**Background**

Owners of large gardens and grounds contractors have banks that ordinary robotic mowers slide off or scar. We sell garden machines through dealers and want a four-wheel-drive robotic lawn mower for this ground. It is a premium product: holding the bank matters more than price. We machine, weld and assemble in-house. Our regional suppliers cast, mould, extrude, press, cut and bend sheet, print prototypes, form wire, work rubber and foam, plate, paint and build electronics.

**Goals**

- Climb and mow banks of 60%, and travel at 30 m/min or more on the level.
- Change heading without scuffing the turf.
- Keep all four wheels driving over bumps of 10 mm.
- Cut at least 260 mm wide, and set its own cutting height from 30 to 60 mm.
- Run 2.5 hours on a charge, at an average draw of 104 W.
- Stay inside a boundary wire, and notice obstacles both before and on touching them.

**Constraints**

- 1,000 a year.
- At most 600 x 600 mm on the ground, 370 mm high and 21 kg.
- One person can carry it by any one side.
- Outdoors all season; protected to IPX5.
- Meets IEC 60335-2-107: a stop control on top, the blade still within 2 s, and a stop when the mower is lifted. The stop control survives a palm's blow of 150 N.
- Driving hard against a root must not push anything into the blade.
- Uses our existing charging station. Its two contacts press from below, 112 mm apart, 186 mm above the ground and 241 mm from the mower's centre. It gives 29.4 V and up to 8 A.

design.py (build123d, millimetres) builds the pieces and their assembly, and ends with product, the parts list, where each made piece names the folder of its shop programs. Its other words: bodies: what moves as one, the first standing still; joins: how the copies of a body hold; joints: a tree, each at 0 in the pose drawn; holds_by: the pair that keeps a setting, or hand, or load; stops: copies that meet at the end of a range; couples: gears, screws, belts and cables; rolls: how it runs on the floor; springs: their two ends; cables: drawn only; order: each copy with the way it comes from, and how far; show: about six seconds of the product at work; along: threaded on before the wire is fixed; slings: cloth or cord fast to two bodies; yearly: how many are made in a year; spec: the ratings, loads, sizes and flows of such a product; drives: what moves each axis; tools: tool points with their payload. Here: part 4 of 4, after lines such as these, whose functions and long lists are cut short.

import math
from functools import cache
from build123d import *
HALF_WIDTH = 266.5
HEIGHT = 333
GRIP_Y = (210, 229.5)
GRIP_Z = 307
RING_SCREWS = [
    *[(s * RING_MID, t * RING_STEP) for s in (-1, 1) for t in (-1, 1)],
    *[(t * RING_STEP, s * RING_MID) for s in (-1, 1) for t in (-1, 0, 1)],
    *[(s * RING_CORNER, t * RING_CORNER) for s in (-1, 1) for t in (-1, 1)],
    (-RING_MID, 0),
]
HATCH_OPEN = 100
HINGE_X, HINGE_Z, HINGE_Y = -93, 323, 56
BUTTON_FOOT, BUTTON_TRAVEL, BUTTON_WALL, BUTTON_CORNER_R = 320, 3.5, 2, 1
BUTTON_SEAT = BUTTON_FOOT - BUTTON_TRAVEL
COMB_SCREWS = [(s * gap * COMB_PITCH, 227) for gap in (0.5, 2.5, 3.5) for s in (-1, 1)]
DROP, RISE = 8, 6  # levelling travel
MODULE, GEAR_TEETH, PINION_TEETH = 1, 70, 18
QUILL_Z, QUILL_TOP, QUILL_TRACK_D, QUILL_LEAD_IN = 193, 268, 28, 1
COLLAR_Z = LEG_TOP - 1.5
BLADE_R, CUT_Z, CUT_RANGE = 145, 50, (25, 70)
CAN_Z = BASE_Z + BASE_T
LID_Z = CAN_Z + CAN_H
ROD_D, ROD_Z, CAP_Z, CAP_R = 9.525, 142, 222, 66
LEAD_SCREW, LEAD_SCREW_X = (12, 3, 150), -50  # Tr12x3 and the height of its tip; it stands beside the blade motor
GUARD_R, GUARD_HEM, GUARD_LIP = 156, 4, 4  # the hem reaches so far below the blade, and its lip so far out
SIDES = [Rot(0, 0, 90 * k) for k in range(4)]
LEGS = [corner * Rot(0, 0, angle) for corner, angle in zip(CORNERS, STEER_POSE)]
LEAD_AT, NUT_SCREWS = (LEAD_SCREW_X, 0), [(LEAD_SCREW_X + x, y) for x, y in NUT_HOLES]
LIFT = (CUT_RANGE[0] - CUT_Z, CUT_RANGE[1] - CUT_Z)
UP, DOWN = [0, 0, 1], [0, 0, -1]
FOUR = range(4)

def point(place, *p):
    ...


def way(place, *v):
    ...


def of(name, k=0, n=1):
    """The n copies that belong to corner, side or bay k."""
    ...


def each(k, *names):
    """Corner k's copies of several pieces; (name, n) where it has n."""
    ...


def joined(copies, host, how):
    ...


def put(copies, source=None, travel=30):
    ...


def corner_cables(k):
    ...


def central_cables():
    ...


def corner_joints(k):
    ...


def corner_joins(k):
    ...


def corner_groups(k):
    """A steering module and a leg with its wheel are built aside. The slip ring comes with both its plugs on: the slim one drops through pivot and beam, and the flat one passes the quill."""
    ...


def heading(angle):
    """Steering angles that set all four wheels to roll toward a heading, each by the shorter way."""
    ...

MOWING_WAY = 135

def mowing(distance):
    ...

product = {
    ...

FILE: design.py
    "joins": [
        *(join for k in FOUR for join in corner_joins(k)),
        *joined([*of("Sill insert", 0, 8), *of("Door insert", 0, 8), *of("Housing insert", 0, 16)], "Chassis-1", "press"), *joined(of("Cover insert", 0, 16), "Cover-1", "press"),
        # The bumper is stretched over the chassis and pushed on to its sixty pegs
        *joined([*of("Pack bush", 0, 2), "Bumper-1"], "Chassis-1", "press"),
        ["Vent-1", "Chassis-1", "weld"], ["Rain sensor-1", "Cover-1", "glue"], ["Lid grommet-1", "Carrier lid-1", "press"],
        ["Drain grommet-1", "Cover-1", "press"], ["Drain hose-1", "Console-1", "press"], ["Hose clip-1", "Drain hose-1", "clamp"],
        *joined(["Screen gasket-1", "Keypad-1", *of("Catch magnet", 0, 2)], "Console-1", "glue"), ["Touchscreen-1", "Screen gasket-1", "glue"],
        *joined(of("Catch magnet", 1, 2), "Hatch-1", "glue"), *joined(of("Hinge pin", 0, 2), "Hatch-1", "press"), *joined(of("Clinch nut", 0, 2), "Hinge bracket-1", "press"),
        *([f"Door seal-{n}", f"Battery door-{n}", "glue"] for n in (1, 2)),
        ["Stop magnet-1", "Stop button-1", "glue"], ["Home magnet-1", "Carrier lid-1", "glue"],
        ["Heat sink-1", "Power board-1", "glue"], ["Wiper-1", "Guide collar-1", "press"], ["Blade seal-1", "Carrier base-1", "press"], ["Carrier tube-1", "Carrier base-1", "glue"],
    ],
    "joints": [
        *(joint for k in FOUR for joint in corner_joints(k)),
        {"name": "lift", "type": "slide", "on": "frame", "moves": "carrier", "at": [0, 0, LID_Z], "axis": UP, "range": list(LIFT)},
        {"name": "lift screw", "type": "hinge", "on": "frame", "moves": "lift screw", "at": [*LEAD_AT, CAP_Z], "axis": UP},
        {"name": "blade", "type": "hinge", "on": "carrier", "moves": "blade", "at": [0, 0, CAN_Z], "axis": DOWN},
        {"name": "hatch", "type": "hinge", "on": "frame", "moves": "hatch", "at": [HINGE_X, 0, HINGE_Z], "axis": [0, -1, 0], "range": [0, HATCH_OPEN], "holds_by": "hand"},
        {"name": "stop", "type": "slide", "on": "hatch", "moves": "button", "at": [0, 0, BUTTON_SEAT], "axis": DOWN, "range": [0, BUTTON_TRAVEL]},
    ],
    "stops": [
        *({"joint": f"level {k + 1}", "at": at, "between": [*of(name, k), of("Quill bush", k, 2)[end]]} for k in FOUR for at, name, end in ((RISE, "Pivot", 0), (-DROP, "Pivot circlip", 1))),
        {"joint": "lift", "at": LIFT[0], "between": ["Carrier lid-1", "Guide collar-1"]}, {"joint": "lift", "at": LIFT[1], "between": ["Carrier lid-1", "Lift cap-1"]},
        {"joint": "hatch", "at": 0, "between": ["Hatch-1", "Console-1"]},
        {"joint": "stop", "at": 0, "between": ["Button screw-1", "Hatch-1"]}, {"joint": "stop", "at": BUTTON_TRAVEL, "between": ["Stop button-1", "Hatch-1"]},
    ],
    "slings": [[strap, "frame", "hatch"] for strap in of("Hatch strap", 0, 2)],
    "couples": [
        *({"follows": f"pinion {k + 1}", "drive": f"steer {k + 1}", "ratio": -GEAR_TEETH / PINION_TEETH, "between": each(k, "Pinion", "Steering gear")} for k in FOUR),
        {"follows": "lift screw", "drive": "lift", "ratio": -360 / LEAD_SCREW[1], "between": ["Lead screw-1", "Lead nut-1"]},
    ],
    "springs": [
        *({"copy": f"Leg spring-{k + 1}", "from": [f"leg {k + 1}", point(LEGS[k], 0, 0, COLLAR_Z)], "to": [f"quill {k + 1}", point(LEGS[k], 0, 0, QUILL_Z)]} for k in FOUR),
        {"copy": "Button spring-1", "from": ["hatch", [0, 0, BUTTON_SEAT]], "to": ["button", [0, 0, HEIGHT - BUTTON_WALL]]},
    ],
    "drives": [
        *({"joint": f"steer {k + 1}", "by": each(k, "Steering motor", "Steering motor shaft"), "rated": 3.5, "peak": 7, "speed": 90} for k in FOUR),
        *({"joint": f"wheel {k + 1}", "by": each(k, "Traction motor", "Traction motor shaft"), "rated": 3, "peak": 5, "speed": 464} for k in FOUR),
        {"joint": "lift", "by": ["Lift motor-1", "Lead screw-1"], "rated": 100, "peak": 200, "speed": 3},
        {"joint": "blade", "by": ["Blade motor-1", "Blade rotor-1"], "rated": 0.45, "peak": 0.75, "speed": 16800},
    ],
    "tools": [{"on": "Blade-1", "at": [0, 0, CUT_Z], "payload_kg": 0}],
    # Rails. VBAT: two packs in parallel, 25.9 V, each behind its own 15 A blade fuse; charged at 29.4 V, 8 A through the two contacts, an ideal diode and a 10 A fuse.
    #   VLOG: VBAT behind a 2 A fuse and the main switch under the hatch. With that off, or the cover unplugged, nothing is fed and the relay can't pull in.
    #   VMOT: VBAT behind the safety relay, for every motor: 16 A with all at their rating, and held to that by the controller. Its capacitors are charged from
    #   VLOG through 100 ohm before the relay closes, and the controller starts only if it has seen VMOT fall since the last stop.
    #   +5V: a 3 A step-down from VLOG on the power board and on each corner board. +3V3: a regulator on each board. +12V: from VLOG, for the blade's gate drivers.
    # Blade motor (7 A, 12 A peak) and its Hall sensors: three-phase bridge on the power board, by the blade lead. All brushless motors are driven sinusoidally.
    # Lift motor (0.35 A, held to 0.5 A) and its encoder: H-bridge on the power board, by the five-core lift lead. Home probe: power board, by its own lead.
    # Each corner board takes VMOT behind a 5 A fuse, VLOG, CAN and RUN by its bus cable. Traction motor (1.5 A, 2.5 A peak) and Hall sensors: its three-phase
    #   bridge, through the slip ring (two ways a phase) and the plug in the leg. Steering motor (0.65 A, 2 A peak): its H-bridge, by a two-core lead. The angle
    #   sensor lies on the pinion's axis, and counts its turns from the gear's stop, found at switching on. One radar, one wire coil and one switching strip plug into each.
    #   A light sensor lies under the drop flag. Any two neighbouring legs down means lifted, by a handle too, and trips the stop; on steep banks it keeps a corner uphill.
    # Logic board: +5V, CAN, RUN and the main switch's two cores by the cover's one harness; touchscreen, keypad, main switch, radio module and rain sensor by their leads.
    # Stop button: two linear Hall sensors on the logic board read its magnet, 8.6 mT at rest and 16 mT pressed. Over 12 mT (pressed), or on falling under 4.3 mT
    #   (hatch opened), either one clears a flip-flop that only the keypad's start key sets again. RUN is high while that is set and the hatch is shut.
    #   With RUN low, whatever the controllers do, gates short the blade's windings, which stops it within a second, a relay on each corner board shorts its
    #   wheel's windings, as it does when power fails, and a second later the safety relay drops. In that second the wheels are steered into a cross, which the worms hold.
    "cables": [*(lead for k in FOUR for lead in corner_cables(k)), *central_cables()],
    "order": [
        *(group for k in FOUR for group in corner_groups(k)),
        {"group": "carrier", "steps": [
            put("Carrier base-1"), put("Blade seal-1", DOWN), put(["Blade motor-1", "Blade rotor-1"], UP, 50), put(of("Motor screw seal", 0, 4), DOWN), put(of("Blade motor screw", 0, 4), DOWN),
            put(of("Tie rod", 0, 4), UP), put("Carrier tube-1", UP, 110)]},
        {"group": "lid", "steps": [put("Carrier lid-1"), put("Lead nut-1", UP), put(of("Nut screw", 0, 3), UP), put("Home magnet-1", UP), put("Lid grommet-1", UP, 10)]},
        {"group": "collar", "steps": [put("Guide collar-1"), put("Wiper-1", DOWN), put("Collar O-ring-1", DOWN)]},
        {"group": "cap", "steps": [put("Lift cap-1"), put(["Lift motor-1", "Lead screw-1"], UP, 80), put(of("Lift motor screw", 0, 4), DOWN), put("Home probe-1", UP)]},
        *({"group": f"contact {n}", "steps": [put(f"Charge contact-{n}"), put(f"Contact O-ring-{n}", UP, 10)]} for n in (1, 2)),
        {"group": "bumper", "steps": [put("Bumper-1"), *(put(of("Switching strip", k), way(SIDES[k], 1, -1, 0), 12) for k in FOUR)]},
        {"group": "button", "steps": [put("Stop button-1"), put("Stop magnet-1", DOWN)]},
        {"group": "bracket", "steps": [put("Hinge bracket-1"), put(of("Clinch nut", 0, 2), UP)]},
        # The screws at the straps' feet are driven into the console with the hatch swung open, and are listed with the straps
        *({"group": f"strap {n}", "steps": [put(f"Hatch strap-{n}"), put(f"Strap foot screw-{n}", UP, 15)]} for n in (1, 2)),
        {"group": "hatch", "steps": [
            put("Hatch-1"), put(of("Catch magnet", 1, 2), DOWN), put("Button spring-1", UP), put("@button", UP), put(of("Button screw", 0, 2), DOWN),
            put("@strap 1", DOWN), put("@strap 2", DOWN), put(of("Strap head screw", 0, 2), DOWN),
            put("@bracket", DOWN), put("Hinge pin-1", [0, 1, 0], 15), put("Hinge pin-2", [0, -1, 0], 15)]},
        {"group": "console", "steps": [
            put("Console-1"), put("Keypad-1", UP), put("Screen gasket-1", UP), put("Touchscreen-1", UP), put("Main switch-1", UP), put("Switch nut-1", DOWN),
            put(of("Catch magnet", 0, 2), UP), put("@hatch", UP, 40),
            put(of("Hinge screw seal", 0, 2), DOWN), put(of("Hinge screw", 0, 2), DOWN),
            put(["Logic board-1", "Radio module-1"], DOWN), put([*of("Logic screw", 0, 4), *of("Radio screw", 0, 2)], DOWN)]},
        {"group": "cover", "steps": [
            put("Cover-1"), put(of("Cover insert", 0, 16), UP), put("Rain sensor-1", [1, 0, 0], 20),
            put("Drain grommet-1", [0, 1, 0], 10), put("Drain hose-1", [0, -1, 0], 15), put("Hose clip-1", UP, 12), put("Console seal-1", UP), put("@console", UP, 50), put(of("Ring screw", 0, len(RING_SCREWS)), UP)]},
        put("Chassis-1"),
        put([*of("Sill insert", 0, 8), *of("Housing insert", 0, 16), *of("Pack bush", 0, 2), *of("Strip grommet", 0, 4), "Vent-1"], UP), put(of("Door insert", 0, 8), DOWN),
        put(of("Housing O-ring", 0, 4), UP, 45),
        *(put(f"@module {k + 1}", UP, 70) for k in FOUR), put(of("Housing screw", 0, 16), UP),
        *(put(f"@leg {k + 1}", DOWN, 120) for k in FOUR), put(of("Pivot circlip", 0, 4), UP),
        put("Power board-1", UP, 150), put("Heat sink-1", UP, 150), put(of("Power screw", 0, 4), UP, 150),
        put("@collar", UP, 90), put(of("Guide rod", 0, 4), UP, 60), put(of("Rod bolt seal", 0, 4), DOWN), put(of("Rod bolt", 0, 4), DOWN, 40),
        put("@carrier", DOWN, 100), put("@lid", UP, 70), put(of("Tie nut", 0, 4), UP), put("@cap", UP, 80), put(of("Cap screw", 0, 4), UP),
        *(put(f"@contact {n}", DOWN, 40) for n in (1, 2)), put(of("Ring terminal", 0, 2), UP), put(of("Contact screw", 0, 2), UP),
        put([*of("Radar", 0, 4), *of("Wire coil", 0, 4), *of("Cable clip", 0, 2), *of("Corner board", 0, 4)], UP, 40),
        put([*of("Radar screw", 0, 8), *of("Coil screw", 0, 8), *of("Clip screw", 0, 2), *of("Corner screw", 0, 16)], UP), put(of("Drop flag", 0, 4), UP),
        put(of("Pack plug", 0, 2), DOWN, 100), put(of("Battery pack", 0, 2), DOWN, 80), put(of("Door seal", 0, 2), DOWN), put(of("Battery door", 0, 2), DOWN), put(of("Door screw", 0, 8), DOWN),
        put("Blade hub-1", DOWN), put("Shaft washer-1", DOWN), put("Shaft screw-1", DOWN), put("Blade set screw-1", [1, 0, 0], 12),
        put("Blade guard-1", DOWN, 60), put(of("Blade guard screw", 0, 4), DOWN), put("Blade-1", DOWN), put(of("Blade screw", 0, 4), DOWN),
        *(put(of("Side guard", k), way(SIDES[k], 0, 0, -1), 60) for k in FOUR), put(of("Side guard screw", 0, 4 * len(COMB_SCREWS)), DOWN),
        put("@bumper", UP, 120), put("Main seal-1", UP, 100), put(of("Sill washer", 0, 8), UP), put("@cover", UP, 110), put(of("Handle", 0, 4), UP, 80), put([*of("Handle screw", 0, 16), *of("Sill screw", 0, 8)], UP),
    ],
    "rolls": {"along": way(Rot(0, 0, MOWING_WAY), 1, 0, 0), "wheels": [["wheel 1", "Tyre-1"], ["wheel 3", "Tyre-3"]]},
    "show": [
        {"move": {**heading(90), "lift": LIFT[1], "blade": 360}, "seconds": 0.9},
        {"move": {**heading(MOWING_WAY), "lift": LIFT[0], "blade": 1800}, "seconds": 1},
        {"move": {**mowing(500), "blade": 5400}, "seconds": 1.5, "steady": True},
        {"move": {**mowing(0), "lift": 0, "blade": 7920}, "seconds": 1.5, "steady": True},
        {"move": {**heading(MOWING_WAY + 90), "stop": BUTTON_TRAVEL}, "seconds": 0.8},
        {"move": {"stop": 0, "hatch": HATCH_OPEN}, "seconds": 0.7},
    ],
    "spec": {
        "size": [2 * HALF_WIDTH, 2 * HALF_WIDTH, HEIGHT], "grams": 18500, "volts": 25.9, "watts": 104, "ip": 5, "run_hours": 2.5,
        # The whole mower carried by one handle, a palm's blow on the stop button, and all four wheels pushing the guard's hem against a root
        "loads": [{"on": "Handle-1", "newtons": 190, "way": UP, "at": [0, sum(GRIP_Y) / 2, GRIP_Z]}, {"on": "Stop button-1", "newtons": 150, "way": DOWN, "at": [0, 0, HEIGHT]},
                  {"on": "Blade guard-1", "newtons": 167, "way": [-1, 0, 0], "at": [GUARD_R + GUARD_LIP, 0, CUT_Z - GUARD_HEM + 1]}],
    },
}
